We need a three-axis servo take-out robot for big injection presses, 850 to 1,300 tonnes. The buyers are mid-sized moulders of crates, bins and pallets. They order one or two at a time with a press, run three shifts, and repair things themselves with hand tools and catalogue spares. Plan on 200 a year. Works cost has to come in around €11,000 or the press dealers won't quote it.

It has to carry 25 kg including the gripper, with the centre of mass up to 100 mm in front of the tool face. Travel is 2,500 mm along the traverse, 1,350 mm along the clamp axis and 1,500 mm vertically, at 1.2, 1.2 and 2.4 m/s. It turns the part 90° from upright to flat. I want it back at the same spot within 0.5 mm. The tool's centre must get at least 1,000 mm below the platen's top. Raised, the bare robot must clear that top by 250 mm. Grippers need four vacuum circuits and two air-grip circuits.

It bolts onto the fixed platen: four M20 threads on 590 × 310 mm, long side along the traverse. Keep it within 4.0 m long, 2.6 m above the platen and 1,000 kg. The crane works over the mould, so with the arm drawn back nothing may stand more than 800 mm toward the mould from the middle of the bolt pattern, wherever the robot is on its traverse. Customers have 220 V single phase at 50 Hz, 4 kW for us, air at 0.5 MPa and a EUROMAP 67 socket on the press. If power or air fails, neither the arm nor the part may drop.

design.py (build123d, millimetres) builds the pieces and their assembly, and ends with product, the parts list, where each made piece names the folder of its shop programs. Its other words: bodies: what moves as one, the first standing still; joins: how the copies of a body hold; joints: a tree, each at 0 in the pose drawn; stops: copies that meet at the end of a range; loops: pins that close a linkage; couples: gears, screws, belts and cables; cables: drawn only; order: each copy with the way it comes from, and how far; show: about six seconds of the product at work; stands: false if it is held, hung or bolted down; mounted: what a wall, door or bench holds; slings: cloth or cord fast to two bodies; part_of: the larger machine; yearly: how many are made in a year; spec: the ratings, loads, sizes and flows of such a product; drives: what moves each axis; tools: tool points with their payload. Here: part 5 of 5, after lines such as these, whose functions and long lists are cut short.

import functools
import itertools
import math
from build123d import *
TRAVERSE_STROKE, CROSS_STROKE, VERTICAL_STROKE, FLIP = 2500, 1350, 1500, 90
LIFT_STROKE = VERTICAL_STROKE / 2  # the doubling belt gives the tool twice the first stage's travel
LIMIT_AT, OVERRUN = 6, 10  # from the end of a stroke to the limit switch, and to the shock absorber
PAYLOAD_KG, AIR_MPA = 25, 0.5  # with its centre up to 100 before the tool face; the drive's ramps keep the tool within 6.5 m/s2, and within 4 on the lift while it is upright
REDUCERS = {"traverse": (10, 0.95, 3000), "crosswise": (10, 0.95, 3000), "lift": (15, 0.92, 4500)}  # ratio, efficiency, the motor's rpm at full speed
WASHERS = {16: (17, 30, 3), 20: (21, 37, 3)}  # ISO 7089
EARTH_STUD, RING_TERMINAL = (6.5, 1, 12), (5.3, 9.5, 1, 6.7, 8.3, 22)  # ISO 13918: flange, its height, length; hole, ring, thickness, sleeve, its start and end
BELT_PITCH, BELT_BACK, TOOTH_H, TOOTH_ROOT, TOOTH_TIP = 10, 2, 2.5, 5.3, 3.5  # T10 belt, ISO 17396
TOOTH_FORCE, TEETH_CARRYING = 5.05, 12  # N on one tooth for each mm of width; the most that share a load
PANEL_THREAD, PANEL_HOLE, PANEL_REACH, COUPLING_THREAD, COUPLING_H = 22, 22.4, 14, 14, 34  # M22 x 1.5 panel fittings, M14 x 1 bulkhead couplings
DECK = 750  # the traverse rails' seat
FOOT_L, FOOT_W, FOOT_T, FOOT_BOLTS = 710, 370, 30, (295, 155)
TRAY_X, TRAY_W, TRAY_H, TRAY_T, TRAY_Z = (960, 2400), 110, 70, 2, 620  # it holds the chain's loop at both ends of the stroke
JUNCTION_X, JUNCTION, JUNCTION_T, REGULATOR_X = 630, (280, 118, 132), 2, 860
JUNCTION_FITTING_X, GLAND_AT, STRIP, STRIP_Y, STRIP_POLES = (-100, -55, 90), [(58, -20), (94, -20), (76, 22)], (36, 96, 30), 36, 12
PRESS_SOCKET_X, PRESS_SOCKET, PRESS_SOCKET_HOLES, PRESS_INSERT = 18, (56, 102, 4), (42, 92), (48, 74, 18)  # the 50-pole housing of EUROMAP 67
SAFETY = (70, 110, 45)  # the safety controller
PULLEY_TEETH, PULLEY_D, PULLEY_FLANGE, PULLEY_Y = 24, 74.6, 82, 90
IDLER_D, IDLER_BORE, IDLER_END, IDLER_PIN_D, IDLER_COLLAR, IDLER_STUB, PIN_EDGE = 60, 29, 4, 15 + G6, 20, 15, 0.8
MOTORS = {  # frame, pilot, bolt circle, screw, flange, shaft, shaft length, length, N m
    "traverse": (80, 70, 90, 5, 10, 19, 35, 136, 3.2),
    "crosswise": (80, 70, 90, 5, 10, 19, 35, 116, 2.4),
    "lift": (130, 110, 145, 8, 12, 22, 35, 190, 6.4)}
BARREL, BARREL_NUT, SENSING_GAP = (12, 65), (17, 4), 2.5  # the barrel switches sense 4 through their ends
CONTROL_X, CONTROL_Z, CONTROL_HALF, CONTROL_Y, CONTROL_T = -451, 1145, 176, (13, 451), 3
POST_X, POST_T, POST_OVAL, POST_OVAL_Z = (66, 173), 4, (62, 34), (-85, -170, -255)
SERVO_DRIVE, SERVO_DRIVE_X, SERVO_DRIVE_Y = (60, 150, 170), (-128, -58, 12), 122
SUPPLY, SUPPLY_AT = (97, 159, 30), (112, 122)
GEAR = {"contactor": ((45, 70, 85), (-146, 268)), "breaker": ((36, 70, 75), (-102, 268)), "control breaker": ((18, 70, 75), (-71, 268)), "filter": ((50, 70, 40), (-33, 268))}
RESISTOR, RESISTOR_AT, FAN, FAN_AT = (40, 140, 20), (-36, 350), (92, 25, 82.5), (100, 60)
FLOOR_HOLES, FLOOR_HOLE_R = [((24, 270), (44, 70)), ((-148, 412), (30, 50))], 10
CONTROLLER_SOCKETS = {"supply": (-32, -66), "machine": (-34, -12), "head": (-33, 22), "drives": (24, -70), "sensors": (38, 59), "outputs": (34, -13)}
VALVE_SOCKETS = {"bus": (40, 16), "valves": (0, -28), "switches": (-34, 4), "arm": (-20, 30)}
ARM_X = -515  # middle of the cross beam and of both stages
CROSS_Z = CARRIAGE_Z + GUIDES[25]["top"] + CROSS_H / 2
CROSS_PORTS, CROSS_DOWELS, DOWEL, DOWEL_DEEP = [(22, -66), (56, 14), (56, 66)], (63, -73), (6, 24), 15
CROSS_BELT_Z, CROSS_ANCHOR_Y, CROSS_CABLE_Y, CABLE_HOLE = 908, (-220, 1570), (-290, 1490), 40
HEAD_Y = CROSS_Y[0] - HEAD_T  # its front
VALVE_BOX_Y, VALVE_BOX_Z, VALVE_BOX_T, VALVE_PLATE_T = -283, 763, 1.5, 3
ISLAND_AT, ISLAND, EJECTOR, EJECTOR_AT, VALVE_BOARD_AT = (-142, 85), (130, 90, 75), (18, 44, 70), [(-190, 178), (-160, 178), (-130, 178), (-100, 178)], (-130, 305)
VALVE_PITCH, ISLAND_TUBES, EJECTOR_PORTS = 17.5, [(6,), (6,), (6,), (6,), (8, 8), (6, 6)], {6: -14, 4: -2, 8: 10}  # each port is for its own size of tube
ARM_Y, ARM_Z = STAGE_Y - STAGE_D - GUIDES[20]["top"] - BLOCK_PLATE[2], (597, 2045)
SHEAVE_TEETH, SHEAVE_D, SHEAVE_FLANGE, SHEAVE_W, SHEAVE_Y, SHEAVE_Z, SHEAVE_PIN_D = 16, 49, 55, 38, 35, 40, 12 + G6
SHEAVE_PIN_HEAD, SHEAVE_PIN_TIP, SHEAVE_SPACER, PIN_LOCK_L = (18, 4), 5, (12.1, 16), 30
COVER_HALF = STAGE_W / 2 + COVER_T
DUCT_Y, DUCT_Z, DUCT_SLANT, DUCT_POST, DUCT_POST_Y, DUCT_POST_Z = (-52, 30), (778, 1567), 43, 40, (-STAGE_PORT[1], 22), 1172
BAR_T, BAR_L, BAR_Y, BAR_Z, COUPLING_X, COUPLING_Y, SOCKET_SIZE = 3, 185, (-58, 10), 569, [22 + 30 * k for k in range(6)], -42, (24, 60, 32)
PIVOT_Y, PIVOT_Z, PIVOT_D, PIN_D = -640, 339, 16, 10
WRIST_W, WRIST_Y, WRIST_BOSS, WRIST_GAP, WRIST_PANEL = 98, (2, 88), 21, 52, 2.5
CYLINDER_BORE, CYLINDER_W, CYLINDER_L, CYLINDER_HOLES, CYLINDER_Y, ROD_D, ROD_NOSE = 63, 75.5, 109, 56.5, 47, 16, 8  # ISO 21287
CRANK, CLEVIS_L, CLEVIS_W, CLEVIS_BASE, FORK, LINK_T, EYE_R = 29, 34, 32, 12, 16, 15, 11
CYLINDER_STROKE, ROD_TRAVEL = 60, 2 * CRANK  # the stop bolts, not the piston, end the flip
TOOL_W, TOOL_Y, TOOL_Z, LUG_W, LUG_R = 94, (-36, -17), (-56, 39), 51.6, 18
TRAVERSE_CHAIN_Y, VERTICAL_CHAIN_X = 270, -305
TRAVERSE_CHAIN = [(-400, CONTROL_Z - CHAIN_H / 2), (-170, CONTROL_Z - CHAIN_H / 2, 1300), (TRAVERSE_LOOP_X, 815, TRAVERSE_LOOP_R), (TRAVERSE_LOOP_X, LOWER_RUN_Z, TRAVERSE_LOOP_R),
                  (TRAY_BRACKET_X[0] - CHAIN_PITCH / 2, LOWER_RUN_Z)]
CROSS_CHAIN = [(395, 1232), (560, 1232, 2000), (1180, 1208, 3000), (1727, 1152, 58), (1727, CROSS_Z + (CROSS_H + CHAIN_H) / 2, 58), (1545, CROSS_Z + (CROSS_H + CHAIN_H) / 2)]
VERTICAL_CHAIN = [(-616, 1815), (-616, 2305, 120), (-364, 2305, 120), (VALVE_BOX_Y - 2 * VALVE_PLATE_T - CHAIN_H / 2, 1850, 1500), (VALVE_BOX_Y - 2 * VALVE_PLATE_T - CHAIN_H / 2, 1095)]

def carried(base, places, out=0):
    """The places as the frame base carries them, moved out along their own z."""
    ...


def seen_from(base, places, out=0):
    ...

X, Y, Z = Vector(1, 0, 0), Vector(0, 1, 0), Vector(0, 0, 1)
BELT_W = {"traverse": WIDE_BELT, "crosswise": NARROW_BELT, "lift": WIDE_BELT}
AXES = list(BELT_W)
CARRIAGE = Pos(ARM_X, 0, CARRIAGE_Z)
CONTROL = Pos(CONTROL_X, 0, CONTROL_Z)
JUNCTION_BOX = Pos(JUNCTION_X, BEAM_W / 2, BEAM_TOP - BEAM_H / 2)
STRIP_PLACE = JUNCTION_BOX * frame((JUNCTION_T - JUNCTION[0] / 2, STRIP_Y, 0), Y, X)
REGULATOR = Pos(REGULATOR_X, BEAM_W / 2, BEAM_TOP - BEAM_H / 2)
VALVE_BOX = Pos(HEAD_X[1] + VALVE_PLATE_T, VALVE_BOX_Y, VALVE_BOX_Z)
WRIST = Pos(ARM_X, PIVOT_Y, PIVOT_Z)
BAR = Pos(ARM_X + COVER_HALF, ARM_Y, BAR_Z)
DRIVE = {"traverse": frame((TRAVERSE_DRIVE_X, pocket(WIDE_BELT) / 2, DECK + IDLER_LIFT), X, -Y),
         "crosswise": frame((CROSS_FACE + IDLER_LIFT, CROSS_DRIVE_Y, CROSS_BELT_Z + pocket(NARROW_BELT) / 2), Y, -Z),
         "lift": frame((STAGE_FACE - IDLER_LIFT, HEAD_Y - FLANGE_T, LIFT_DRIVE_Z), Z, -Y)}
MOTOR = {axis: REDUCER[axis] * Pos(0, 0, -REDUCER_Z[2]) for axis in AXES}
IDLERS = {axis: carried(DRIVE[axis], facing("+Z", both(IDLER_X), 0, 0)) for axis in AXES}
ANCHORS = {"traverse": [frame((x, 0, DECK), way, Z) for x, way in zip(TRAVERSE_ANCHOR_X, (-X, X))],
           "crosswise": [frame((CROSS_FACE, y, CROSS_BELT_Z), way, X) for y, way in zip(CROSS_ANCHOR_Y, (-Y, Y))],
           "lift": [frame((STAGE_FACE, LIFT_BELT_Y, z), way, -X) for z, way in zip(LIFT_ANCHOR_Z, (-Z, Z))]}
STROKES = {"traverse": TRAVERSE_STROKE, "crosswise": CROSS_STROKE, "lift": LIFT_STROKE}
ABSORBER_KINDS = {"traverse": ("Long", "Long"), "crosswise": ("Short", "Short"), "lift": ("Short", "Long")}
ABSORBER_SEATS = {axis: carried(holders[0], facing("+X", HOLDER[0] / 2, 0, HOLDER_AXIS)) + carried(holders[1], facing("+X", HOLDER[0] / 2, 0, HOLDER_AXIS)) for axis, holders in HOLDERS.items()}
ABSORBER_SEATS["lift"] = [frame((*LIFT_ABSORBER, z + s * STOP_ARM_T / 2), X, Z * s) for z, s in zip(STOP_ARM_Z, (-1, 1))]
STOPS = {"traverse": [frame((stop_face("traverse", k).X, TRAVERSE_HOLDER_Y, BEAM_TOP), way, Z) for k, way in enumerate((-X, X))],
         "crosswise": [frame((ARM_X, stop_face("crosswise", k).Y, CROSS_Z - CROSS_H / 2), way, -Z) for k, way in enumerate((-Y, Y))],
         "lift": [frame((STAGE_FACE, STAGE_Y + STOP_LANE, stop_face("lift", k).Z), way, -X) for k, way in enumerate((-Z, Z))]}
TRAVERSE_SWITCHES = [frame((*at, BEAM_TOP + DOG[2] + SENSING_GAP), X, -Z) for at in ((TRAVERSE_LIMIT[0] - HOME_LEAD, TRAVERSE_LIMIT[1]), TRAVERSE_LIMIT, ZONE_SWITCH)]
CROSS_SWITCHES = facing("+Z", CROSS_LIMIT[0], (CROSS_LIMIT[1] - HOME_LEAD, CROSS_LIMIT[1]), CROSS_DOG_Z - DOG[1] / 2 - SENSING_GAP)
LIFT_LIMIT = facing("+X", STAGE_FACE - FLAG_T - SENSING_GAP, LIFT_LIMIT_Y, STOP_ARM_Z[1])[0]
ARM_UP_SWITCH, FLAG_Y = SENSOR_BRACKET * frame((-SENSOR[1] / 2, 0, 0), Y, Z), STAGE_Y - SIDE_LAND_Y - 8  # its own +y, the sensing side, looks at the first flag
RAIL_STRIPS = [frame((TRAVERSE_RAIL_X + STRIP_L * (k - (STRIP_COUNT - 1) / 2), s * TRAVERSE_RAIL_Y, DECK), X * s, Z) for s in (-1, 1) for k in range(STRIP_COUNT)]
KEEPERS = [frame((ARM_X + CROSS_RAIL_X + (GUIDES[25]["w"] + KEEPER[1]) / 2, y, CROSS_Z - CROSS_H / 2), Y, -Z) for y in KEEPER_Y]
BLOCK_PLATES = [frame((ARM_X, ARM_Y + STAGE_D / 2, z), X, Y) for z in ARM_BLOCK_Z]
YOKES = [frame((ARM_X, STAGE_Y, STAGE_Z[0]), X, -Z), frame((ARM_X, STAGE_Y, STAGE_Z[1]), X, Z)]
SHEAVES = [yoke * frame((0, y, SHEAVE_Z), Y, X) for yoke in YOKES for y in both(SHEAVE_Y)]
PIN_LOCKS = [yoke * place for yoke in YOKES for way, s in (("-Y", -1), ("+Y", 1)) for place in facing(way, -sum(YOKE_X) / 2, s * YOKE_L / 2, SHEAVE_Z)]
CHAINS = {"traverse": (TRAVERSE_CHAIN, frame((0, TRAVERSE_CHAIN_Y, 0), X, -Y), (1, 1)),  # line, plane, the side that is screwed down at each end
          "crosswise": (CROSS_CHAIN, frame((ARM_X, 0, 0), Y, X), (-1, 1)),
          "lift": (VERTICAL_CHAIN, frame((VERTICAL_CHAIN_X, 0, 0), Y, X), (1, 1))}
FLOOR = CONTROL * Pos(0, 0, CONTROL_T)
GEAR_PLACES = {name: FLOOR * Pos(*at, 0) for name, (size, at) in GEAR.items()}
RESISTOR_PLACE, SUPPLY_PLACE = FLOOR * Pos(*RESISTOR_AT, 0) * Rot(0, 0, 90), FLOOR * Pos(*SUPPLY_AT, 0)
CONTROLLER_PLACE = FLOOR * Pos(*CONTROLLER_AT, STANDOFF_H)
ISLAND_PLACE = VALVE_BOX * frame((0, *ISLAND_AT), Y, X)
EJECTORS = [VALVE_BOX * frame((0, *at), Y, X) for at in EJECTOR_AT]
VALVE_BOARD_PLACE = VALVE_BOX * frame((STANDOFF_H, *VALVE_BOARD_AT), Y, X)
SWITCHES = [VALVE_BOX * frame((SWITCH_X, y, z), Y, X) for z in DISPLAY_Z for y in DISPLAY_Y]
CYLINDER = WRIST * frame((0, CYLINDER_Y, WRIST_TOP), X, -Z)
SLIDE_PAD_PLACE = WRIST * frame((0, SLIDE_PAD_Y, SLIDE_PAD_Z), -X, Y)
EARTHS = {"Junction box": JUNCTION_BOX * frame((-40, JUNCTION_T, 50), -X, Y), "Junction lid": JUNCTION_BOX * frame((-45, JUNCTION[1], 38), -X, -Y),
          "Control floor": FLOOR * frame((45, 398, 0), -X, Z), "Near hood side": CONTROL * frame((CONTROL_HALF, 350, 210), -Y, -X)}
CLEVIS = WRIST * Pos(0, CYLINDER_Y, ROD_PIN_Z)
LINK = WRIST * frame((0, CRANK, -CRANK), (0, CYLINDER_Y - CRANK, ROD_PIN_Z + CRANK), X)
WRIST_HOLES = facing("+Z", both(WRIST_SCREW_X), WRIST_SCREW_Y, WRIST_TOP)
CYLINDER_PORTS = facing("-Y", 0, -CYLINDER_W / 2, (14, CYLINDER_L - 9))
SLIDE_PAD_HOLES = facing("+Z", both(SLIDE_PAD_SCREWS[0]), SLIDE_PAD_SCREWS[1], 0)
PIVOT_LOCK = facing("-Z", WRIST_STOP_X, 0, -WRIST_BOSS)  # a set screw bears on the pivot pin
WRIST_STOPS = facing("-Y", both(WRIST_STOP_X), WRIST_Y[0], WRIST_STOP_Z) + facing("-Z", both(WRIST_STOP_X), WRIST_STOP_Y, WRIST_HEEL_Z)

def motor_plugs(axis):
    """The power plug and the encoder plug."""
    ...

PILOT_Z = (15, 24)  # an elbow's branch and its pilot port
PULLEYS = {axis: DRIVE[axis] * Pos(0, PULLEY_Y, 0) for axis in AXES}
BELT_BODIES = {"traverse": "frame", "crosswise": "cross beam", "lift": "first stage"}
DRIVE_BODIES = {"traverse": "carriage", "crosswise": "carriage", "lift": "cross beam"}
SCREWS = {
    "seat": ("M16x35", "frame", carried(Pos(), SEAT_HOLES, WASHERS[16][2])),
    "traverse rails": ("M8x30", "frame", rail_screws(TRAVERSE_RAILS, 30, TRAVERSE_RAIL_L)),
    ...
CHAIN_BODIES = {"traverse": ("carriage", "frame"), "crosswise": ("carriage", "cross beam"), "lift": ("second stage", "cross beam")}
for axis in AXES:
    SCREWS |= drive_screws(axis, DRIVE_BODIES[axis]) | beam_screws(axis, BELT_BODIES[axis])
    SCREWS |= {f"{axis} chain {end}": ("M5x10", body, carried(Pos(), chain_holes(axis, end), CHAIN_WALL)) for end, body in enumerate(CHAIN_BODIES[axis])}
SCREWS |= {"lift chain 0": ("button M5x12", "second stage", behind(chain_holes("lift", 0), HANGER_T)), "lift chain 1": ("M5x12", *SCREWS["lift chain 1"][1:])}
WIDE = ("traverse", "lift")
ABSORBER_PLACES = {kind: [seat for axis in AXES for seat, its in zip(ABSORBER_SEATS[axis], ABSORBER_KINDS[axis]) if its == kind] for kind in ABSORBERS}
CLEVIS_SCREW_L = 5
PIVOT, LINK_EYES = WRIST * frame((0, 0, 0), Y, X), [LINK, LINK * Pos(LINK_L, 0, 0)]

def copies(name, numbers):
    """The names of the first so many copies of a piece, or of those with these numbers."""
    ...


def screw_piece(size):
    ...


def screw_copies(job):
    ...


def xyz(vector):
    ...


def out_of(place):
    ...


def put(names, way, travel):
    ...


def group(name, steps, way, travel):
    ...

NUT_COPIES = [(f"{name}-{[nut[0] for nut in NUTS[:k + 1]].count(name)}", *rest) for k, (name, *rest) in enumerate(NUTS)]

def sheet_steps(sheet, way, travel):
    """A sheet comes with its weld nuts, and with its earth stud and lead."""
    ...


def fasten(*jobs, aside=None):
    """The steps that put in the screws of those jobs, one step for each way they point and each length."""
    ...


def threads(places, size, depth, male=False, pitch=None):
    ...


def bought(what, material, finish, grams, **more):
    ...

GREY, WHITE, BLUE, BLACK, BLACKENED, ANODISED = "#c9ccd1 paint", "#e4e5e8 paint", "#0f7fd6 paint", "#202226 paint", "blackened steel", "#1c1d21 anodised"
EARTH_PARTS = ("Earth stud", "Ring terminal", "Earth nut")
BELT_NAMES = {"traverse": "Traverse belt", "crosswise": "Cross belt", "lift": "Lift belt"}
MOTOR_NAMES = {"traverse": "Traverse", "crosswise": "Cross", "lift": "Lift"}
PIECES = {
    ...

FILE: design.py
    "Pin lock": {"bought": f"ISO4026 M6x{PIN_LOCK_L}"}, "Clevis set screw": {"bought": f"ISO4026 M4x{CLEVIS_SCREW_L}"}, "Dowel": {"bought": f"ISO2338 {DOWEL[0]}x{DOWEL[1]}"},
    "Platen screw": bought("socket head cap screw M20 x 60, class 10.9", "steel", BLACKENED, 215, hosted=True, threads=threads([Pos()], 20, FOOT_T + WASHERS[20][2], True)),
    "Foot washer": {"bought": "ISO7089 M20", "finish": BLACKENED}, "Seat washer": {"bought": "ISO7089 M16", "finish": BLACKENED},
    **{screw_piece(size): {"bought": "ISO7380 " + size[7:]} if size.startswith("button") else {"bought": "ISO4762 " + size, "finish": BLACKENED if size == "M16x35" else "zinc steel"}
       for size, body, places in SCREWS.values()}}
PIECES["Wrist body"]["threads"] = (threads(WRIST_STOPS, 8, 20) + threads(WRIST_HOLES, 5, 14) + threads(PIVOT_LOCK, 6, WRIST_BOSS - PIVOT_D / 2)
                                   + threads(seen_from(WRIST, carried(SLIDE_PAD_PLACE, SLIDE_PAD_HOLES)), 5, 12))


def drive_copies(axis):
    """The copies of one belt drive, by what they do."""
    n, wide = AXES.index(axis), axis in WIDE
    k = WIDE.index(axis) if wide else 0
    kind, pair = "Wide" if wide else "Narrow", (2 * k + 1, 2 * k + 2)
    reducer = [f"Lift reducer {part}-1" if axis == "lift" else f"Reducer {part}-{n + 1}" for part in ("case", "input", "output")]
    return dict(flange=f"{MOTOR_NAMES[axis]} flange-1", housing=f"{kind} housing-{k + 1}", pins=copies(f"{kind} idler pin", pair), idlers=copies(f"{kind} idler", pair),
                sleeves=copies(f"{kind} idler sleeve", pair), spacers=copies("Idler spacer", (2 * n + 1, 2 * n + 2)), inner=copies("Idler bearing inner", range(4 * n + 1, 4 * n + 5)),
                outer=copies("Idler bearing outer", range(4 * n + 1, 4 * n + 5)), pulley=f"{kind} pulley-{k + 1}", washer=f"Pulley washer-{n + 1}", key=f"Key-{n + 1}", lock=f"Set screw-{n + 1}",
                case=reducer[0], input=reducer[1], output=reducer[2], motor=f"{MOTOR_NAMES[axis]} motor-1", rotor=f"{MOTOR_NAMES[axis]} rotor-1",
                belt=f"{BELT_NAMES[axis]}-1", wrap=f"{BELT_NAMES[axis]} wrap-1", anchors=copies(f"{kind} anchor", pair), clamps=copies(f"{kind} clamp", pair),
                tensioner=f"Tensioner-{n + 1}", stops=copies("Stop", (2 * n + 1, 2 * n + 2)), absorber_nuts=copies("Absorber nut", (2 * n + 1, 2 * n + 2)),
                absorbers=[f"{kind} shock absorber-{ABSORBER_PLACES[kind].index(seat) + 1}" for kind, seat in zip(ABSORBER_KINDS[axis], ABSORBER_SEATS[axis])])


UNITS = {axis: drive_copies(axis) for axis in AXES}


def blocks(name, numbers):
    return copies(name, numbers) + copies(name + " returns", numbers if name == "Traverse block" else 0)


def ones(*names):
    return [name + "-1" for name in names]


BODIES = {
    "frame": [],
    "carriage": ones("Carriage plate", "Stand front", "Control floor", "Near side", "Far side", "Front wall", "Control post", "Chain shelf", "Hood band", "Near hood side", "Far hood side",
                     "Contactor", "Breaker", "Control breaker", "Line filter", "Braking resistor", "Power supply", "Fan", "Controller board", "Traverse chain", "Cross chain", "Long edge trim", "Short edge trim")
    + blocks("Traverse block", range(1, 5)) + blocks("Cross block", range(1, 5)) + copies("Absorber holder", 4) + copies("Stand cheek", 2) + copies("Barrel switch", 5) + copies("Switch nut", 5)
    + copies("Servo drive", 3) + copies("Board standoff", 6) + [copy for name in EARTH_PARTS for copy in copies(name, (3, 4))],
    "cross beam": ones("Cross beam", "Tail cap", "Head plate", "Grip spacer", "Head grip", "Valve plate", "Valve box face", "Valve box wall", "Display bracket", "Valve island",
                       "Valve board", "Chain foot", "Sensor bracket", "Lift chain", "Proximity switch", "Silencer")
    + copies("Cross rail", 2) + copies("Keeper", len(KEEPERS)) + copies("Dowel", 2) + copies("Dog", (3, 4)) + blocks("Stage block", range(1, 5)) + copies("Stop arm", 2) + copies("Pressure switch", 4) + copies("Pressure switch display", 4)
    + copies("Ejector", 4) + copies("Board standoff", range(7, 11)) + ["Barrel switch-6", "Switch nut-6", "Panel nut-7"] + copies("Grommet", 2),
    "first stage": ones("First stage", "Doubling belt") + copies("Flag", 3) + copies("Stage rail", 4) + copies("Yoke", 2) + copies("Sheave bearing inner", 8) + copies("Sheave spacer", 8)
    + copies("Sheave sleeve", 4) + copies("Sheave pin", 4) + copies("Pin lock", 4) + copies("Clip", 4) + copies("Belt shim", 2) + copies("Jack screw", 4),
    "second stage": ones("Second stage", "Arm top", "Belt post", "Post foot", "Arm foot", "Arm cover", "Duct", "Hanger", "Saddle", "Coupling bar", "Tool socket", "Wrist body", "Cylinder", "Pivot pin", "Slide pad")
    + blocks("Stage block", range(5, 9)) + copies("Block plate", 2) + ["Arm grip-1", "Set screw-4"] + copies("Post rib", 2) + copies("Duct standoff", 2) + copies("Coupling", 6) + copies("Coupling nut", 6)
    + copies("Elbow", 2) + copies("Gib", 2) + copies("Stop bolt", 4) + copies("Lock nut", 4),
    "tool": ones("Tool block", "Crank pin") + copies("Pivot bush", 2) + ["Set screw-5"],
    "rod": ones("Piston rod", "Clevis", "Clevis pin", "Clevis set screw"),
    "link": ["Link-1"] + copies("Link bush", 2),
    **{f"sheave {k}": [f"Sheave-{k}"] + copies("Sheave bearing outer", (2 * k - 1, 2 * k)) for k in range(1, 5)}}
for axis, unit in UNITS.items():
    BODIES[DRIVE_BODIES[axis]] += [unit[part] for part in ("flange", "housing", "case", "motor", "wrap")] + unit["pins"] + unit["sleeves"] + unit["spacers"] + unit["inner"] + unit["absorbers"] + unit["absorber_nuts"]
    BODIES[BELT_BODIES[axis]] += [unit["belt"], unit["tensioner"]] + unit["anchors"] + unit["clamps"] + unit["stops"]
    BODIES[f"{axis} pulley"] = [unit[part] for part in ("pulley", "washer", "key", "output")]
    BODIES[f"{axis} rotor"] = [unit["rotor"], unit["input"], unit["lock"]]
    BODIES |= {f"{axis} idler {k + 1}": [unit["idlers"][k]] + unit["outer"][2 * k:2 * k + 2] for k in (0, 1)}
for job, (size, body, places) in SCREWS.items():
    BODIES[body] += screw_copies(job) + [name for name, its_job, sheet, place in NUT_COPIES if its_job == job]

# The pedestal, the beam and the tray are MAG welded; the sheet housings are TIG welded and ground smooth; nuts and studs are welded on before coating.
WELDS = [("Pedestal side-2", "Foot plate-1"), ("Pedestal side-1", "Foot plate-1"), ("Pedestal side-1", "Belly-1"), ("Pedestal side-1", "Back wall-1"),
         *[(name, "Pedestal side-2") for name in ones("Belly", "Back wall", "Tall rib", "Short rib", "Seat plate")], ("Seat plate-1", "Pedestal side-1"),
         *[(f"Gusset-{k}", other) for k in range(1, 5) for other in ("Foot plate-1", f"Pedestal side-{(k + 1) // 2}")],
         *[(name, "Traverse beam-1") for name in copies("Bolt pad", 2) + copies("Rail strip", len(RAIL_STRIPS)) + copies("Anchor pad", 2) + copies("Beam cap", 2)], *[(name, "Tray-1") for name in copies("Tray bracket", 3)],
         *[(name, "Control floor-1") for name in ones("Near side", "Far side", "Front wall", "Control post", "Chain shelf")], ("Control post-1", "Near side-1"),
         ("Near hood side-1", "Hood band-1"), ("Far hood side-1", "Hood band-1"), ("Valve box face-1", "Valve box wall-1"),
         ("Post foot-1", "Belt post-1"), *[(rib, other) for rib in copies("Post rib", 2) for other in ones("Belt post", "Post foot")],
         *[(name, f"{sheet}-1") for name, job, sheet, place in NUT_COPIES if sheet], *[(f"Earth stud-{k}", f"{sheet}-1") for k, sheet in enumerate(EARTHS, 1)]]
# The outer rings turn under their load and are pressed into their wheels; the inner rings stand still and slide onto their pins.
PRESSED = [*[(pin, unit["flange"]) for unit in UNITS.values() for pin in unit["pins"]], *[(unit["outer"][k], unit["idlers"][k // 2]) for unit in UNITS.values() for k in range(4)],
           *[(f"Sheave bearing outer-{k}", f"Sheave-{(k + 1) // 2}") for k in range(1, 9)], *[(name, "Cross beam-1") for name in copies("Dowel", 2)],
           *[(name, "Tool block-1") for name in copies("Pivot bush", 2)], *[(name, "Link-1") for name in copies("Link bush", 2)]]


def hinge(name, on, place):
    return {"name": name, "type": "hinge", "on": on, "moves": name, "at": xyz(place.position), "axis": out_of(place)}


def slide(name, on, moves, place, way, stroke):
    return {"name": name, "type": "slide", "on": on, "moves": moves, "at": xyz(place.position), "axis": xyz(way), "range": [-OVERRUN, stroke + OVERRUN]}


JOINTS = [slide("traverse", "frame", "carriage", Pos(ARM_X, 0, DECK), X, TRAVERSE_STROKE),
          slide("crosswise", "carriage", "cross beam", CARRIAGE, -Y, CROSS_STROKE),
          slide("lift", "cross beam", "first stage", Pos(ARM_X, HEAD_Y, CROSS_Z), -Z, LIFT_STROKE),
          slide("telescope", "first stage", "second stage", BLOCK_PLATES[0], -Z, LIFT_STROKE),
          {**hinge("flip", "second stage", PIVOT), "moves": "tool", "range": [0, FLIP]},
          {**slide("rod", "second stage", "rod", CLEVIS, Z, 0), "range": [0, ROD_TRAVEL]},
          {**hinge("link", "rod", LINK_EYES[1]), "range": [-20, 20]},
          *[hinge(f"sheave {k + 1}", "first stage", place) for k, place in enumerate(SHEAVES)]]
PITCH_RADIUS, COUPLES = PULLEY_TEETH * BELT_PITCH / math.tau, []
for axis, unit in UNITS.items():
    on = DRIVE_BODIES[axis]
    JOINTS += [hinge(f"{axis} pulley", on, PULLEYS[axis]), hinge(f"{axis} rotor", on, MOTOR[axis])] + [hinge(f"{axis} idler {k + 1}", on, IDLERS[axis][k]) for k in (0, 1)]
    # The pulley's teeth mesh with the belt, which is clamped at both ends, so a turn moves the axis 240; the idlers only run on the belt's back.
    COUPLES += [{"follows": f"{axis} pulley", "drive": axis, "ratio": 360 / (PULLEY_TEETH * BELT_PITCH), "between": [unit["pulley"], unit["belt"]], "belt": unit["wrap"]},
                {"follows": f"{axis} idler 1", "drive": f"{axis} pulley", "ratio": -2 * PITCH_RADIUS / IDLER_D, "between": [unit["idlers"][0], unit["pulley"]], "belt": unit["wrap"], "crossed": True},
                {"follows": f"{axis} idler 2", "drive": f"{axis} idler 1", "between": unit["idlers"][::-1], "belt": unit["wrap"]},
                {"follows": f"{axis} rotor", "drive": f"{axis} pulley", "ratio": REDUCERS[axis][0], "between": [unit["input"], unit["output"]], "unit": True}]
SHEAVE_TURN = 360 / (SHEAVE_TEETH * BELT_PITCH)  # the head holds the doubling belt's back strand, and the second stage hangs on its front strand
COUPLES += [{"follows": "sheave 1", "drive": "lift", "ratio": SHEAVE_TURN, "between": ["Sheave-1", "Head grip-1"], "belt": "Doubling belt-1"},
            *[{"follows": f"sheave {k}", "drive": "sheave 1", "ratio": 1, "between": [f"Sheave-{k}", "Sheave-1"], "belt": "Doubling belt-1"} for k in (2, 3, 4)],
            {"follows": "telescope", "drive": "sheave 2", "ratio": 1 / SHEAVE_TURN, "between": ["Arm grip-1", "Sheave-2"], "belt": "Doubling belt-1"}]


def servo(axis):
    ratio, efficiency, rpm = REDUCERS[axis]
    force = MOTORS[axis][8] * ratio * efficiency / PITCH_RADIUS * 1000
    peak = min(3 * force, TEETH_CARRYING * TOOTH_FORCE * BELT_W[axis])  # the servo drive's current limit keeps within what the teeth in the pulley and in each clamp bear
    return {"joint": axis, "by": [UNITS[axis]["motor"], UNITS[axis]["rotor"]], "rated": round(force), "peak": round(peak),
            "speed": rpm / ratio / 60 * PULLEY_TEETH * BELT_PITCH, "brake": axis == "lift"}


WRIST_TORQUE = AIR_MPA * math.pi / 4 * (CYLINDER_BORE ** 2 - ROD_D ** 2) * CRANK / 1000


def drive_steps(axis):
    """A drive is built on the bench, on its flange."""
    unit, up = UNITS[axis], DRIVE[axis].z_axis.direction
    steps = [put(unit["flange"], up, 50), put([unit[part] for part in ("case", "input", "output")], -up, 120), *fasten(f"{axis} reducer"),
             put([unit["motor"], unit["rotor"]], -up, 60), *fasten(f"{axis} motor"), put(unit["lock"], DRIVE[axis].x_axis.direction, 70),
             put(unit["key"], DRIVE[axis].y_axis.direction, 20), put(unit["pulley"], up, 80),
             put(unit["washer"], up, 20), *fasten(f"{axis} pulley"), put(unit["pins"], up, 30)]
    for k in (0, 1):
        rings = [put([unit["inner"][2 * k + end], unit["outer"][2 * k + end]], up * way, 20) for end, way in ((0, -1), (1, 1))]
        steps += group(f"{axis} idler {k + 1}", [put(unit["idlers"][k], up, 60), rings[0], put(unit["sleeves"][k], up, 60), rings[1]], up, 90)
    steps += [put(unit["spacers"], up, 30), put(unit["housing"], up, 90)]
    return steps + ([] if axis in WIDE else [put(copies("Stand cheek", 2), up, 30)]) + fasten(f"{axis} housing")


def belt_steps(axis, *drive):
    """The belt is clamped at its near end; after the steps that fit its drive it is threaded through, clamped at the far end and tensioned."""
    unit, up = UNITS[axis], ANCHORS[axis][0].z_axis.direction
    return [put(unit["anchors"] + [unit["tensioner"]], up, 30), *fasten(f"{axis} tensioner"), {"put": [unit["belt"]], "in_place": "threaded"},
            put(unit["clamps"][0], up, 30), *fasten(f"{axis} clamp 0"), *fasten(f"{axis} anchor 0"), *drive, {"put": [unit["wrap"]], "in_place": "threaded"},
            put(unit["clamps"][1], up, 30), *fasten(f"{axis} clamp 1", f"{axis} tension"), *fasten(f"{axis} anchor 1")]


def stop_steps(axis):
    return [put(UNITS[axis]["stops"], out_of(STOPS[axis][0]), 45), *fasten(f"{axis} stops")]


def absorber_steps(axis, k, holder, way, *more):
    """A shock absorber is screwed into its holder and locked on the bench."""
    unit, along = UNITS[axis], ABSORBER_SEATS[axis][k].z_axis.direction
    return group(f"{axis} absorber {k + 1}", [put(holder, way, 30), put(unit["absorbers"][k], along, 130), put(unit["absorber_nuts"][k], -along, 80), *more], way, 90)


def yoke_steps(n):
    up, steps = YOKES[n].z_axis.direction, [put(f"Yoke-{n + 1}", Z, 80)]
    for k in (2 * n + 1, 2 * n + 2):
        way = SHEAVES[k - 1].z_axis.direction
        rings = [put([f"Sheave bearing {ring}-{2 * k - end}" for ring in ("inner", "outer")], way * s, 20) for end, s in ((1, -1), (0, 1))]
        steps += group(f"sheave {k}", [put(f"Sheave-{k}", up, 60), rings[0], put(f"Sheave sleeve-{k}", way, 40), rings[1]], up, 80)
        steps += [put(copies("Sheave spacer", (2 * k - 1, 2 * k)), up, 60), put(f"Sheave pin-{k}", way, 90), put(f"Clip-{k}", -SHEAVES[k - 1].x_axis.direction, 20),
                  put(f"Pin lock-{k}", out_of(PIN_LOCKS[k - 1]), 40)]
    return group(f"yoke {n + 1}", steps, up, 40)


def block_steps(name, numbers, way, travel):
    return [put(blocks(name, [k]), way, travel) for k in numbers]


def chain_steps(axis):
    return [{"put": [f"{MOTOR_NAMES[axis]} chain-1"], "in_place": "threaded"}, *fasten(f"{axis} chain 0"), *fasten(f"{axis} chain 1", aside=Y * 200 if axis == "traverse" else None)]


PEDESTAL_STEPS = [put("Foot plate-1", Z, 50), put("Pedestal side-2", Z, 50), put("Belly-1", -Y, 300), put("Back wall-1", -Y, 300), put(ones("Tall rib", "Short rib"), -Y, 300),
                  put("Pedestal side-1", -Y, 100), put("Seat plate-1", Z, 50), put(copies("Gusset", 2), -Y, 100), put(copies("Gusset", (3, 4)), Y, 100)]
BEAM_STEPS = [put("Traverse beam-1", Z, 50), put(copies("Bolt pad", 2), -Z, 30), *[put(name, Z, 30) for name in copies("Rail strip", len(RAIL_STRIPS)) + copies("Anchor pad", 2)], put("Beam cap-1", -X, 30), put("Beam cap-2", X, 30)]
CARRIAGE_STEPS = [put("Carriage plate-1", Z, 30), *[step for n, way in ((0, -Z), (1, Z)) for k in (0, 1) for step in absorber_steps(AXES[n], k, f"Absorber holder-{2 * n + k + 1}", way)], *fasten("holders"),
                  put(copies("Barrel switch", 5), Z, 80), put(copies("Switch nut", 5), Z, 50)]
# Every set of guide blocks is on its rails when its screws are tightened.
CROSS_STEPS = [put("Cross beam-1", Z, 50), put(copies("Cross rail", 2), -Z, 40), put(copies("Keeper", len(KEEPERS)), -Z, 20), *fasten("keepers"), *fasten("cross rails"),
               put(copies("Dog", (3, 4)), -X, 40), *fasten("cross dogs"), put("Tail cap-1", Y, 20), *fasten("tail cap"), put(copies("Grommet", 2), Z, 15), put(copies("Dowel", 2), -Y, 30),
               *stop_steps("crosswise"), *block_steps("Cross block", (2, 4, 1, 3), -Y, 600), *group("carriage", CARRIAGE_STEPS, -Z, 260), *fasten("cross blocks")]
HOUSING_STEPS = [*sheet_steps("Control floor", Z, 50), put("Control post-1", -Z, 50), *sheet_steps("Chain shelf", Z, 100), put("Front wall-1", Z, 60),
                 *sheet_steps("Near side", X, 50), *sheet_steps("Far side", -X, 60), put(ones("Long edge trim", "Short edge trim"), Z, 15),
                 put("Fan-1", Z, 130), *fasten("fan"), put("Power supply-1", Z, 150), *[put(name, -Z, 30) for name in screw_copies("supply")],
                 put(ones("Contactor", "Breaker", "Control breaker", "Line filter", "Braking resistor"), Z, 150), *fasten("switchgear"), put(copies("Servo drive", 3), Z, 200), *fasten("servo drives"),
                 put(copies("Board standoff", 6), Z, 30), put("Controller board-1", Z, 150), *fasten("controller")]
VALVE_STEPS = [*sheet_steps("Valve plate", X, 50), *sheet_steps("Sensor bracket", -X, 30), *fasten("sensor bracket"), put("Proximity switch-1", Z, 30), *fasten("lift sensor"),
               put(["Valve island-1"] + copies("Ejector", 4), X, 200), *fasten("valves"), put(copies("Board standoff", range(7, 11)), X, 30), put("Valve board-1", X, 200), *fasten("valve board"),
               *group("displays", [put("Display bracket-1", X, 30)] + [put([f"Pressure switch-{k}", f"Pressure switch display-{k}"], X, 30) for k in range(1, 5)] + fasten("switches"), X, 200),
               *fasten("display bracket")]

WRIST_STEPS = [put("Arm foot-1", Z, 30), *group("cylinder", [put(ones("Cylinder", "Piston rod"), -Z, 50), put(copies("Elbow", 2), Y, 20), put("Clevis-1", -Z, 30), *fasten("clevis"),
                                                             *group("link", [put("Link-1", -Z, 30), put(copies("Link bush", 2), X, 20)], -Z, 40), put("Clevis pin-1", X, 40),
                                                             put("Clevis set screw-1", -Z, 20)], -Z, 30),
               put("Wrist body-1", -Y, 120), *fasten("wrist body"), *group("clevis guide", [put("Slide pad-1", Y, 50), put(copies("Gib", 2), -Y, 30), *fasten("gibs")], -Z, 170), *fasten("slide pad"),
               *fasten("cylinder"),  # last, so that the guide sets the cylinder's place
               *[step for k, way in ((1, -Y), (2, -Y), (3, -Z), (4, -Z)) for step in group(f"wrist stop {k}", [put(f"Stop bolt-{k}", way, 30), put(f"Lock nut-{k}", -way, 35)], way, 30)],
               *group("tool", [put("Tool block-1", -Z, 50), put("Pivot bush-1", -X, 30), put("Pivot bush-2", X, 30)], -Y, 120),
               put("Pivot pin-1", X, 110), put("Set screw-4", -Z, 30), put("Crank pin-1", X, 80), put("Set screw-5", -Z, 30)]
ARM_STEPS = [put("Second stage-1", -Y, 50), put("Arm top-1", Z, 20), *fasten("arm top"), *group("wrist", WRIST_STEPS, -Z, 50), *fasten("arm foot")]
# The telescope is built on the bench. The doubling belt is laid into its open grips, clamped, and then stretched by jacking the top yoke up onto its shims.
TELESCOPE_STEPS = [
    put("First stage-1", Z, 50), put(copies("Stage rail", 2), Y, 30), put(copies("Stage rail", (3, 4)), -Y, 30), *fasten("stage rails"),
    put("Flag-1", X, 20), put(copies("Flag", (2, 3)), -X, 20), *fasten("flags"), *stop_steps("lift"),
    *block_steps("Stage block", (3, 4, 1, 2), -Z, 520), *block_steps("Stage block", (5, 6, 7, 8), Z, 680),
    *yoke_steps(0), put(screw_copies("yokes")[:4], -Z, 55), put("Head grip-1", Y, 30), put("Arm grip-1", -Y, 30), *yoke_steps(1), {"put": ["Doubling belt-1"], "in_place": "threaded"},
    put("Grip spacer-1", Y, 30), *fasten("head grip"), *group("belt post", [put("Post foot-1", Z, 30), put("Belt post-1", Y, 30), put(copies("Post rib", 2), Z, 90)], -Y, 60), *fasten("arm grip"),
    put(copies("Jack screw", 4), Z, 30), put("Belt shim-1", X, 30), put("Belt shim-2", -X, 30), put(screw_copies("yokes")[4:], Z, 55),
    put(copies("Block plate", 2), -Y, 130), *fasten("arm blocks"), *group("second stage", ARM_STEPS, -Y, 220),
    put(screw_copies("block plates"), -Y, 130), *fasten("belt post"), put("Arm cover-1", -Y, 140), *fasten("arm cover"),
    *group("hanger", [put("Hanger-1", X, 30), put("Saddle-1", Y, 20), *fasten("saddle")], X, 30), *fasten("hanger"), put(copies("Duct standoff", 2), X, 20), put("Duct-1", X, 60), *fasten("duct"),
    *sheet_steps("Coupling bar", X, 30), *fasten("coupling bar"), put(copies("Coupling", 6), Z, 50), put(copies("Coupling nut", 6), -Z, 40), put("Tool socket-1", -Z, 30), *fasten("tool socket")]
ORDER = [
    *PEDESTAL_STEPS, *[put(name, Z, 70) for name in copies("Foot washer", 4) + copies("Platen screw", 4)],
    *group("beam", BEAM_STEPS, Z, 50), put(copies("Seat shim", 6), -Y, 60), put(copies("Seat shim", range(7, 13)), Y, 60), put(copies("Seat washer", 12), -Z, 20), *fasten("seat"),
    put(copies("Traverse rail", 2), Z, 40), *fasten("traverse rails"), *block_steps("Traverse block", (3, 4, 1, 2), -X, 720), put(copies("Rail end", 4), Z, 40), *fasten("rail ends"),
    put(copies("Dog", 2) + ["Zone dog-1"], Z, 40), put("Zone dog-2", Z, 40), *fasten("traverse dogs"), *stop_steps("traverse"),
    *group("tray", [put("Tray-1", Z, 80), put(copies("Tray bracket", 3), -Z, 120)], Y, 50), *fasten("tray"),
    *sheet_steps("Junction box", Y, 50), put("Filter regulator-1", Y, 50), *fasten("junction box"), put("Terminal strip-1", Z, 140), *fasten("terminal strip"),
    put(copies("Gland", 3), X, 30), put(copies("Panel nut", (4, 5, 6)), -X, 20), put("Safety controller-1", Y, 140), *fasten("safety controller"),
    *group("junction lid", [*sheet_steps("Junction lid", Y, 30), put(ones("Signal socket", "Mains inlet", "Stop button", "Press socket"), Y, 60), put(copies("Panel nut", 3), -Y, 50), *fasten("press socket")], Y, 130),
    *fasten("junction lid"),
    *belt_steps("traverse", *group("cross beam", CROSS_STEPS, Z, 120), *fasten("traverse blocks"),
                *group("traverse drive", drive_steps("traverse"), Z, 200), *fasten("traverse drive")),
    *belt_steps("crosswise", *group("cross drive", drive_steps("crosswise") + [put("Stand front-1", X, 20)] + fasten("stand front"), X, 200), *fasten("crosswise drive")),
    *group("control housing", HOUSING_STEPS, Z, 400), *fasten("control housing", aside=Y * 500),
    put("Head plate-1", -Y, 30), *fasten("head plate"), *group("telescope", TELESCOPE_STEPS, -Y, 120), *fasten("lift blocks", "grip spacer"),
    *belt_steps("lift", *group("lift drive", drive_steps("lift"), -X, 200), *fasten("lift drive")),
    *absorber_steps("lift", 0, "Stop arm-1", -X), *absorber_steps("lift", 1, "Stop arm-2", -X, put("Barrel switch-6", -X, 60), put("Switch nut-6", -X, 50)), *fasten("stop arms"),
    *group("valve plate", VALVE_STEPS, X, 200), *fasten("valve plate"), put("Chain foot-1", Z, 100),
    *chain_steps("traverse"), *chain_steps("crosswise"), *chain_steps("lift"),
    *group("valve box", [put("Valve box wall-1", X, 30), put("Valve box face-1", X, 30), put("Silencer-1", -Z, 30), put("Panel nut-7", Z, 20)], X, 200), *fasten("valve box"),
    *group("hood", [put("Hood band-1", Z, 30), *sheet_steps("Near hood side", X, 80), put("Far hood side-1", -X, 80)], Z, 320), *fasten("far hood", "near hood")]


# ================================================================ cables and tubes
def cable(d, finish, *route):
    """A cable along straight runs from corner to corner. A word among the corners names the body that carries those after it."""
    stops = []
    for item in route:
        if isinstance(item, str):
            body = item
        else:
            stops.append((body, Vector(*item[:3]), item[3] if len(item) > 3 else 4 * d))
    legs = [after[1] - before[1] for before, after in itertools.pairwise(stops)]
    needs = [0] + [stop[2] * math.tan(math.radians(into.get_angle(onward)) / 2) for stop, into, onward in zip(stops[1:], legs, legs[1:])] + [0]
    shares = [0.98 * leg.length / max(a + b, 0.98 * leg.length) for leg, a, b in zip(legs, needs, needs[1:])]  # the two bends of a short run share it by their need
    through = [[stops[0][0], xyz(stops[0][1]), xyz(legs[0].normalized())]]
    for k, (body, here, _) in enumerate(stops[1:-1]):
        reach = needs[k + 1] * min(shares[k:k + 2])
        through += [[body, xyz(here + way.normalized() * s * reach), xyz(way.normalized())] for way, s in zip(legs[k:], (-1, 1))][:2 if reach > 0.5 else 1]
    return {"d": d, "finish": finish, "through": through + [[stops[-1][0], xyz(stops[-1][1]), xyz(legs[-1].normalized())]]}


def in_chain(axis, lane, backward=False):
    """The corners of a cable that lies so far from a chain's middle."""
    line, plane, mounts = CHAINS[axis]
    carriers = {"traverse": ["carriage"] * 2 + ["frame"] * 3, "crosswise": ["carriage"] * 2 + ["cross beam"] * 4, "lift": ["second stage"] * 4 + ["cross beam"]}[axis]
    points = [(body, (*(plane * Pos(p[0], p[1], lane)).position, *p[2:])) for body, p in zip(carriers, line)]
    return [item for pair in (points[::-1] if backward else points) for item in pair]


def within(base, *points):
    return [tuple((base * Pos(*point)).position) for point in points]


def feeder(lane, *start):
    """From behind the beam, along the tray and through the traverse chain, up through the control housing's floor."""
    y, z, x = TRAVERSE_CHAIN_Y - lane, TRAVERSE_CHAIN[0][1], CONTROL_X + FLOOR_HOLES[0][0][0]
    return ["frame", *start, (TRAY_X[0] - 4, y, TRAVERSE_CHAIN[-1][1]), *in_chain("traverse", lane, True), (x - 10, y, z)]


def to_head(lane, dx, dy):
    """Through the cross chain and the cross beam's upper chamber, and out behind the head plate."""
    top, (front, back), z = CROSS_CHAIN[-1][1], CROSS_CABLE_Y, CROSS_Z + 29 - dy
    return [*in_chain("crosswise", lane), (ARM_X + dx, back + dy + 5, top + 12), (ARM_X + dx, back + dy - 3, z), (ARM_X + dx, front - dy, z, 38)]


def into_valve_box(dx, dy, x, y):
    return [(ARM_X + dx, CROSS_CABLE_Y[0] - dy, 1170 + dx), (ARM_X + 70, y, 1205 + dx), *within(VALVE_BOX, (x, y - VALVE_BOX_Y, 420 + dx))]


def down_the_arm(lane, dx, dy, *start):
    """From the valve box through the lift chain, behind the hanger and down the duct."""
    x, y = ARM_X + COVER_HALF + dx, ARM_Y + dy
    foot = within(VALVE_BOX, (VERTICAL_CHAIN_X + lane - VALVE_BOX.position.X, VERTICAL_CHAIN[-1][0] - VALVE_BOX_Y, start[-1][2]))
    return ["cross beam", *within(VALVE_BOX, *start), *foot, *in_chain("lift", lane, True), (VERTICAL_CHAIN_X + lane - 8, VERTICAL_CHAIN[0][0], 1765, 70), (x, y, 1690, 90), (x, y, DUCT_Z[0] - 30, 60)]


def plug(axis, k, out=13):
    return tuple((MOTOR[axis] * motor_plugs(axis)[k] * Pos(0, 0, out)).position)


def drive_plug(n, k, *lead):
    """The way up from a servo drive's plug (mains, motor, encoder, bus), and on through those corners in the housing."""
    x, y = SERVO_DRIVE_X[n] + 10, SERVO_DRIVE_Y + (-52, -14, 22, 54)[k]
    return within(FLOOR, (x, y, SERVO_DRIVE[2]), (x, y, SERVO_DRIVE[2] + 36 + 12 * n + 4 * (3 - k)), *lead)


def terminal(name, side, x=0):
    """The way down into a terminal at the front (-1) or back (1) of a piece of switchgear."""
    w, l, h = GEAR[name][0]
    return within(GEAR_PLACES[name], (x, side * (l / 2 - 7), 125), (x, side * (l / 2 - 7), h - 18))


def socket(place, x, y):
    """The way down into a socket on a board."""
    return within(place, (x, y, 48), (x, y, 12))


def earth(sheet):
    """The way into the ring terminal on that sheet's stud."""
    sleeve, start, end = RING_TERMINAL[3:]
    return within(EARTHS[sheet] * Pos(0, 0, EARTH_STUD[1] + sleeve / 2 - 0.5), (end + 24, 0, 0), (start + 4, 0, 0))


EARTH_LEAD, LEAD, GREEN_LEAD, GREY_LEAD, BLUE_TUBE, ORANGE_TUBE = "#b5c92c plastic", "black rubber", "#2f8f46 plastic", "grey plastic", "#1565e0 plastic", "#f2541e plastic"
ON_CONTROLLER = {name: socket(CONTROLLER_PLACE, *at) for name, at in CONTROLLER_SOCKETS.items()}
ON_VALVE_BOARD = {name: socket(VALVE_BOARD_PLACE, *at) for name, at in VALVE_SOCKETS.items()}
SUPPLY_TERMINALS = [within(SUPPLY_PLACE, (x, SUPPLY[1] / 2 - 7, 75), (x, SUPPLY[1] / 2 - 7, SUPPLY[2] - 14)) for x in (-32, 8)]
CHAIN_MOUTH = [within(CONTROL, (ARM_X - CONTROL_X + lane, 335, CROSS_CHAIN[0][1] - CONTROL_Z))[0] for lane in (-20, -8, 4, 18)]

# Supply rails
#   220 V 50 Hz, 18 A: mains inlet, cable 3G4, breaker C25, line filter, contactor 25 A, the three servo drives.
#   Earth, 4 mm2: a stud each on the junction box, its lid, the housing's floor and the hood; the motors' cables carry it to carriage and head.
#   24 V, 6.5 A: the power supply, fed through a C4 breaker ahead of the contactor, to the controller board (fuse 4 A), and from there to the valve board and the safety controller.
#   Air 0.5 MPa: filter regulator with pressure switch, 12 mm tube, valve island. Valves 1 to 4 feed the ejectors (orange tubes) and stay open without current, so vacuum is kept;
#   when one shuts, its cups vent through the ejector's silencer and let go. Valve 5 is two valves, each for a circuit of grippers that close by spring and open by air (blue tubes), and shut and vented without current, so grip is kept without power or air;
#   valve 6 works the wrist (black tubes) and vents without current, so that the elbows' check valves lock the cylinder.
# Stop circuit, in two channels each
#   into the safety controller: the press's emergency stop (EUROMAP 67 ZA1/ZC1, ZA2/ZC2) and guards (ZA3/ZC3, ZA4/ZC4), the stop button, the pendant's stop button and enabling switch;
#   in one channel: the pendant's reset key, the contactor's mirror contact, the air's pressure switch, ARM_UP and CLEAR
#   out of it: the robot's emergency stop to the press (A1/C1, A2/C2); a contact in series with "mould area free" (A3/C3) and "enable mould closure" (A6/C6), shut only while ARM_UP or CLEAR is on;
#   RUN, which drops at once so that the drives brake on their ramp; 0.7 s later STOP_1 (contactor) and STOP_2 (safe torque off, lift brake, wrist valve). Without power the drives short their motors.
# Loads and their cables
#   traverse motor, 5.5 A (16.5 peak): servo drive 1, 4G1.5; its encoder: drive 1, 6 mm screened cable
#   crosswise motor, 4.2 A (12.6 peak): servo drive 2, 4G1.5; its encoder: drive 2, 6 mm screened cable
#   lift motor, 10 A (30 peak): servo drive 3, 4G2.5 with a pair for the brake; its encoder: drive 3; both through the cross chain
#   lift brake, 24 V 0.8 A: relay K2 of the controller board, by way of drive 3's bus plug; braking resistor: drive 3, whose DC link all three share
#   contactor coil, 0.2 A: STOP_1, relay K1 and the braking resistor's thermal cut-out in series; mirror contact and fan, 0.2 A: outputs socket
#   pendant (a bought unit that hangs outside the guard) and press: terminal strip, safety controller, and a 25-core cable through the traverse chain to the machine socket
#   traverse home, limit and zone, crosswise home and limit: sensors socket; arm up, lift limit, four pressure switches: the valve board's switches socket
#   eight solenoids, 42 mA each: the valve board's drivers; cylinder switches and tool socket: its arm socket, through the lift chain
CABLES = [
    cable(12, LEAD, *feeder(-18, *within(JUNCTION_BOX, (JUNCTION_FITTING_X[0], 106, 0), (JUNCTION_FITTING_X[0], 58, -20), (185, 58, -20), (230, 113, -35))), *within(FLOOR, (14, 288, 125)), *terminal("breaker", 1)),
    cable(12, GREY_LEAD, *feeder(0, *within(STRIP_PLACE, (0, -36, STRIP[2]), (0, -43, 80)), *within(JUNCTION_BOX, (60, 90, -44), (110, 94, -20), (200, 94, -20), (260, 95, -35))), *within(FLOOR, (14, 270, 30), (4, 278, 100), (81, 286, 100)), *ON_CONTROLLER["machine"]),
    *[cable(d, GREY_LEAD, "frame", *within(JUNCTION_BOX, start, *[(x, y, z) for x in xs], (-88, STRIP_Y, z)), *within(STRIP_PLACE, (0, z, STRIP[2])))
      for d, start, xs, y, z in ((7, (JUNCTION_FITTING_X[1], 106, 0), (JUNCTION_FITTING_X[1],), 84, 4), (10, (PRESS_SOCKET_X, 102, 20), (PRESS_SOCKET_X, -50), 70, 20),
                                 (10, (0, JUNCTION_T + SAFETY[2], 29), (0, -52), 79, 36))],
    cable(5, GREY_LEAD, "frame", *within(JUNCTION_BOX, (JUNCTION_FITTING_X[2], 80, 0), (JUNCTION_FITTING_X[2], 62, 8), (40, 66, 29), (40, JUNCTION_T + SAFETY[2], 29))),
    cable(5, LEAD, "frame", *within(REGULATOR, (35, 54, 26), (35, 54, 95)), *within(JUNCTION_BOX, (195, GLAND_AT[2][0], 95), (195, *GLAND_AT[2]), (25, *GLAND_AT[2]), (25, JUNCTION_T + SAFETY[2], 29))),
    cable(12, BLUE_TUBE, *feeder(18, *within(REGULATOR, (45, 30, 0), (75, 30, 0))), *within(FLOOR, (14, 252, 85)), CHAIN_MOUTH[3], *to_head(18, 7, -7),
          *into_valve_box(7, -7, 36, -300), *within(VALVE_BOX, (36, -17, 150), (20, -17, ISLAND_AT[1]), (20, ISLAND_AT[0] + ISLAND[0] / 2 - 8, ISLAND_AT[1]))),
    cable(8, LEAD, "carriage", *terminal("breaker", -1)[::-1], *terminal("filter", -1)),
    cable(8, LEAD, "carriage", *terminal("filter", 1, -12)[::-1], *within(FLOOR, (-90, 322, 135)), *terminal("contactor", 1)),
    cable(8, LEAD, "carriage", *terminal("filter", 1, 12)[::-1], *terminal("control breaker", 1)),
    cable(6, LEAD, "carriage", *terminal("control breaker", -1)[::-1], *SUPPLY_TERMINALS[0]),
    *[cable(4, EARTH_LEAD, "frame", *within(JUNCTION_BOX, (JUNCTION_FITTING_X[0], 106, 0), (JUNCTION_FITTING_X[0], 70, z)), *earth(sheet)) for sheet, z in (("Junction box", 4), ("Junction lid", 18))],
    cable(4, EARTH_LEAD, "carriage", *terminal("filter", 1)[::-1], *within(FLOOR, (-24, 390, 50)), *earth("Control floor")),
    cable(4, EARTH_LEAD, "carriage", *terminal("filter", 1)[::-1], *within(FLOOR, (90, 270, 200)), *earth("Near hood side")),
    *[cable(8, LEAD, "carriage", *drive_plug(n, 0, (-150 + 9 * n, 215, 210 + 10 * n)), *terminal("contactor", -1, 9 * n - 9)) for n in range(3)],
    cable(6, "red plastic", "carriage", *SUPPLY_TERMINALS[1][::-1], *ON_CONTROLLER["supply"]),
    *[cable(6, GREY_LEAD, "carriage", *drive_plug(n, 3, (139, 226, 200)), *ON_CONTROLLER["drives"]) for n in range(3)],
    cable(4, GREY_LEAD, "carriage", *ON_CONTROLLER["outputs"][::-1], *within(FLOOR, (60, 310, 150)), *terminal("contactor", 1, 14)),
    cable(4, "white plastic", "carriage", *ON_CONTROLLER["outputs"][::-1], *within(FLOOR, (20, RESISTOR_AT[1], 60), (20, RESISTOR_AT[1], RESISTOR[2]))),
    cable(3, LEAD, "carriage", *ON_CONTROLLER["outputs"][::-1], *within(FLOOR, (160, 405, 60), (146, 435, 60))),
    cable(5, "white plastic", "carriage", *drive_plug(2, 0, (-2, 215, 215), (-2, 348, 40), (-30, 348, 20))),
    *[cable(d, finish, "carriage", *drive_plug(0, k + 1, (-150, 398 + 16 * k, 200), (-148, 400 + 14 * k, -110)), plug("traverse", k, 110), plug("traverse", k))
      for k, (d, finish) in enumerate(((9, LEAD), (6, GREEN_LEAD)))],
    *[cable(d, LEAD, "carriage", *drive_plug(1, k + 1, (34, 246 + 14 * k, 200), (34, 246 + 14 * k, -40), (112 + 16 * k, 120, POST_OVAL_Z[0] - 3), (112 + 16 * k, 50, POST_OVAL_Z[0] - 3),
                                             (205, -20 - 14 * k, -75)), plug("crosswise", k, 52), plug("crosswise", k)) for k, d in enumerate((9, 6))],
    *[cable(d, finish, "carriage", *drive_plug(2, k + 1, (-84 + 12 * k, 260, 190)), CHAIN_MOUTH[k], *to_head(-20 + 12 * k, -7, dy), (ARM_X - 7, CROSS_CABLE_Y[0] - dy, 1118),
            plug("lift", k, 60)[:2] + (1118,), plug("lift", k, 60), plug("lift", k)) for k, (d, finish, dy) in enumerate(((11, LEAD, -7), (6, GREEN_LEAD, 7)))],
    cable(7, GREEN_LEAD, "carriage", *ON_CONTROLLER["head"][::-1], CHAIN_MOUTH[2], *to_head(4, 6, 7), *into_valve_box(6, 7, 20, -318), *within(VALVE_BOX, (66, -60, 335)), *ON_VALVE_BOARD["bus"]),
    *[cable(4, LEAD, "carriage", *within(switch, (0, 0, -BARREL[1])), (*tuple(switch.position)[:2], z), (-618, switch.position.Y, z), (-618, 70, z), (-618, 110, z - 30), (-618, 250, z - 30),
            *within(FLOOR, (6 * k - 154, 427, -60), (6 * k - 154, 427, 128), (60, 400 - 5 * k, 128)), *ON_CONTROLLER["sensors"]) for k, (switch, z) in enumerate(zip(TRAVERSE_SWITCHES, (865, 860, 855)))],
    *[cable(4, LEAD, "carriage", *within(switch, (0, 0, -BARREL[1]), (0, 0, -BARREL[1] - 13)), (-486 - 6 * k, switch.position.Y, 782), (-486 - 6 * k, 252 + 5 * k, 786), (-403, 252 + 5 * k, 786),
            *within(FLOOR, (48, 252 + 5 * k, -110), (10 + 5 * k, 243, -60), (10 + 5 * k, 243, 70)), *ON_CONTROLLER["sensors"]) for k, switch in enumerate(CROSS_SWITCHES)],
    cable(4, LEAD, "cross beam", *within(ARM_UP_SWITCH, (25, 0, 20), (60, 0, 20)), *within(VALVE_BOX, (10, -45, 425), (10, -45, 360), (62, -80, 362)), *ON_VALVE_BOARD["switches"]),
    cable(4, LEAD, "cross beam", *within(LIFT_LIMIT, (0, 0, -BARREL[1]), (0, 0, -BARREL[1] - 32)), (-690, -328, 1215), (-680, -322, 1165), (-470, -322, 1180),
          *within(VALVE_BOX, (8, -39, 430), (8, -39, 356), (62, -76, 356)), *ON_VALVE_BOARD["switches"]),
    *[cable(3, LEAD, "cross beam", *within(place, (0, 0, 0), (0, 0, -25)), *ON_VALVE_BOARD["switches"]) for place in SWITCHES],
    cable(6, GREY_LEAD, "cross beam", *ON_VALVE_BOARD["valves"][::-1], *within(VALVE_BOX, (60, -205, 268), (60, -207, 150), (50, -186, 130))),
    *[cable(6, BLUE_TUBE, "cross beam", *within(ISLAND_PLACE, *[(VALVE_PITCH * (k - 2.5), 10, z) for z in (75, 105)]), *within(place, *[(0, EJECTOR_PORTS[6], z) for z in (105, 70)])) for k, place in enumerate(EJECTORS)],
    *[cable(8, BLUE_TUBE if k < 2 else ORANGE_TUBE, *down_the_arm(lane, dx, dy, *start), *within(BAR, (x, COUPLING_Y, 150 - 16 * k, 60), (x, COUPLING_Y, BAR_T + COUPLING_H - 12)))
      for k, x in enumerate(COUPLING_X) for lane, dx, dy in [((30, 13, 21.5, 4.5, -4, -12.5)[k], (10, 19, 19, 28, 28, 28)[k], (-33, -33, -15, -24, -15, -6)[k])]
      for start in [[(70, EJECTOR_AT[k - 2][0], 188), (104 + 8 * k, EJECTOR_AT[k - 2][0], 188), (104 + 8 * k, -70, 190 + 5 * k)] if k > 1 else
                    [(75, ISLAND_AT[0] + 26.25, 75 + 20 * k), (104 + 10 * k, ISLAND_AT[0] + 26.25, 75 + 20 * k), (104 + 10 * k, -70, 110 + 15 * k)]]],
    *[cable(4, ORANGE_TUBE, "cross beam", *within(ejector, *[(0, EJECTOR_PORTS[4], z) for z in (70, 84)]), *within(VALVE_BOX, (92 + 5 * k, -196, 226), (92 + 5 * k, -196, switch.position.Z - VALVE_BOX_Z - 4)),
            *within(switch, (0, -4, 5 * k - 50), (0, -4, 0))) for k, (ejector, switch) in enumerate(zip(EJECTORS, SWITCHES))],
    *[cable(6, LEAD, *down_the_arm(-21 - 6.5 * k, 10, 9 - 8 * k, (75, ISLAND_AT[0] + 43.75, 75 + 20 * k), (94, ISLAND_AT[0] + 43.75, 75 + 20 * k), (94, -60, 100 + 20 * k)),
            (ARM_X + COVER_HALF + 12, ARM_Y + 37, 660), *within(CYLINDER, *[(x, -CYLINDER_W / 2 - 12 - 7 * k, 14 - 7 * k) for x in (87 + 7 * k, 38)]),
            *within(CYLINDER * port, *[(38, 0, 12)] * k, (8, 0, 12))) for k, port in enumerate(CYLINDER_PORTS)],
    *[cable(4, LEAD, "second stage", *within(CYLINDER * own, (-6, 0, PILOT_Z[0]), (-x, 0, PILOT_Z[0])), *within(CYLINDER * other, (-x, 0, PILOT_Z[1]), (-6, 0, PILOT_Z[1])))
      for (own, other), x in zip((CYLINDER_PORTS, CYLINDER_PORTS[::-1]), (32, 40))],  # air sent to one end opens the other's check valve
    cable(6, LEAD, *down_the_arm(-34.5, 28, -33, (12, -148, 335), (60, -148, 335), (60, -58, 300)), *within(BAR, (60, -10, 120), (122, -12, 40), (122, -6, -14), (100, -6, -14))),
    cable(4, LEAD, *down_the_arm(37, 20, 9, (12, -152, 335), (70, -152, 335), (70, -58, 290)), (ARM_X + COVER_HALF + 22, ARM_Y + 46, 640),
          *within(CYLINDER, (97, -45, 24), (28, -45, 24), (28, -45, 58), (-21.5, -48, 58), (-21.5, -40, 36))),
    cable(3, LEAD, "second stage", *within(CYLINDER, (-10, -48, 58), (-21.5, -46, 60), (-21.5, -40, 72)))]

product = {
    "name": "Three-axis servo take-out robot",
    "yearly": 200,
    "pieces": PIECES,
    "bodies": BODIES,
    "joins": [[*pair, "weld"] for pair in WELDS] + [[*pair, "press"] for pair in PRESSED],
    "joints": JOINTS,
    "stops": [{"joint": axis, "at": end, "between": [unit["absorbers"][k], unit["stops"][k]]} for axis, unit in UNITS.items() for k, end in enumerate((-OVERRUN, STROKES[axis] + OVERRUN))]
    + [{"joint": "flip", "at": end, "between": ["Tool block-1", bolt]} for end, bolt in ((0, "Stop bolt-1"), (FLIP, "Stop bolt-3"))],
    "loops": [{"between": ["link", "tool"], "at": xyz(LINK.position), "axis": xyz(X)}],
    "couples": COUPLES,
    "slings": [[f"{MOTOR_NAMES[axis]} chain-1", *bodies] for axis, bodies in CHAIN_BODIES.items()],  # hinged chains that roll over their bend
    "drives": [servo(axis) for axis in AXES] + [{"joint": "flip", "by": ["Cylinder-1", "Piston rod-1"], "rated": round(WRIST_TORQUE), "peak": round(WRIST_TORQUE * math.sqrt(2)), "speed": 120}],
    "tools": [{"on": "Tool block-1", "at": xyz((WRIST * Pos(0, TOOL_Y[0], sum(TOOL_Z) / 2)).position), "payload_kg": PAYLOAD_KG}],
    "cables": CABLES,
    "order": ORDER,
    "show": [{"move": {"crosswise": 550}, "seconds": 0.7}, {"move": {"lift": 420}, "seconds": 1.15}, {"move": {"crosswise": 680}, "seconds": 0.4},
             {"move": {"crosswise": 550}, "seconds": 0.4}, {"move": {"lift": 0}, "seconds": 1.15},
             {"move": {"traverse": 1300, "flip": FLIP}, "seconds": 1.3}, {"move": {"lift": 400}, "seconds": 0.85},
             {"move": {"lift": 0}, "seconds": 0.85}, {"move": {"traverse": 0, "flip": 0}, "seconds": 1.3}, {"move": {"crosswise": 0}, "seconds": 0.7}],
    "stands": False,
    "mounted": ["Foot plate-1"] + copies("Platen screw", 4),
    "part_of": "injection moulding machine",  # it works behind the cell's interlocked guard
    "spec": {"grams": 880000, "volts": 220, "watts": 4000}}
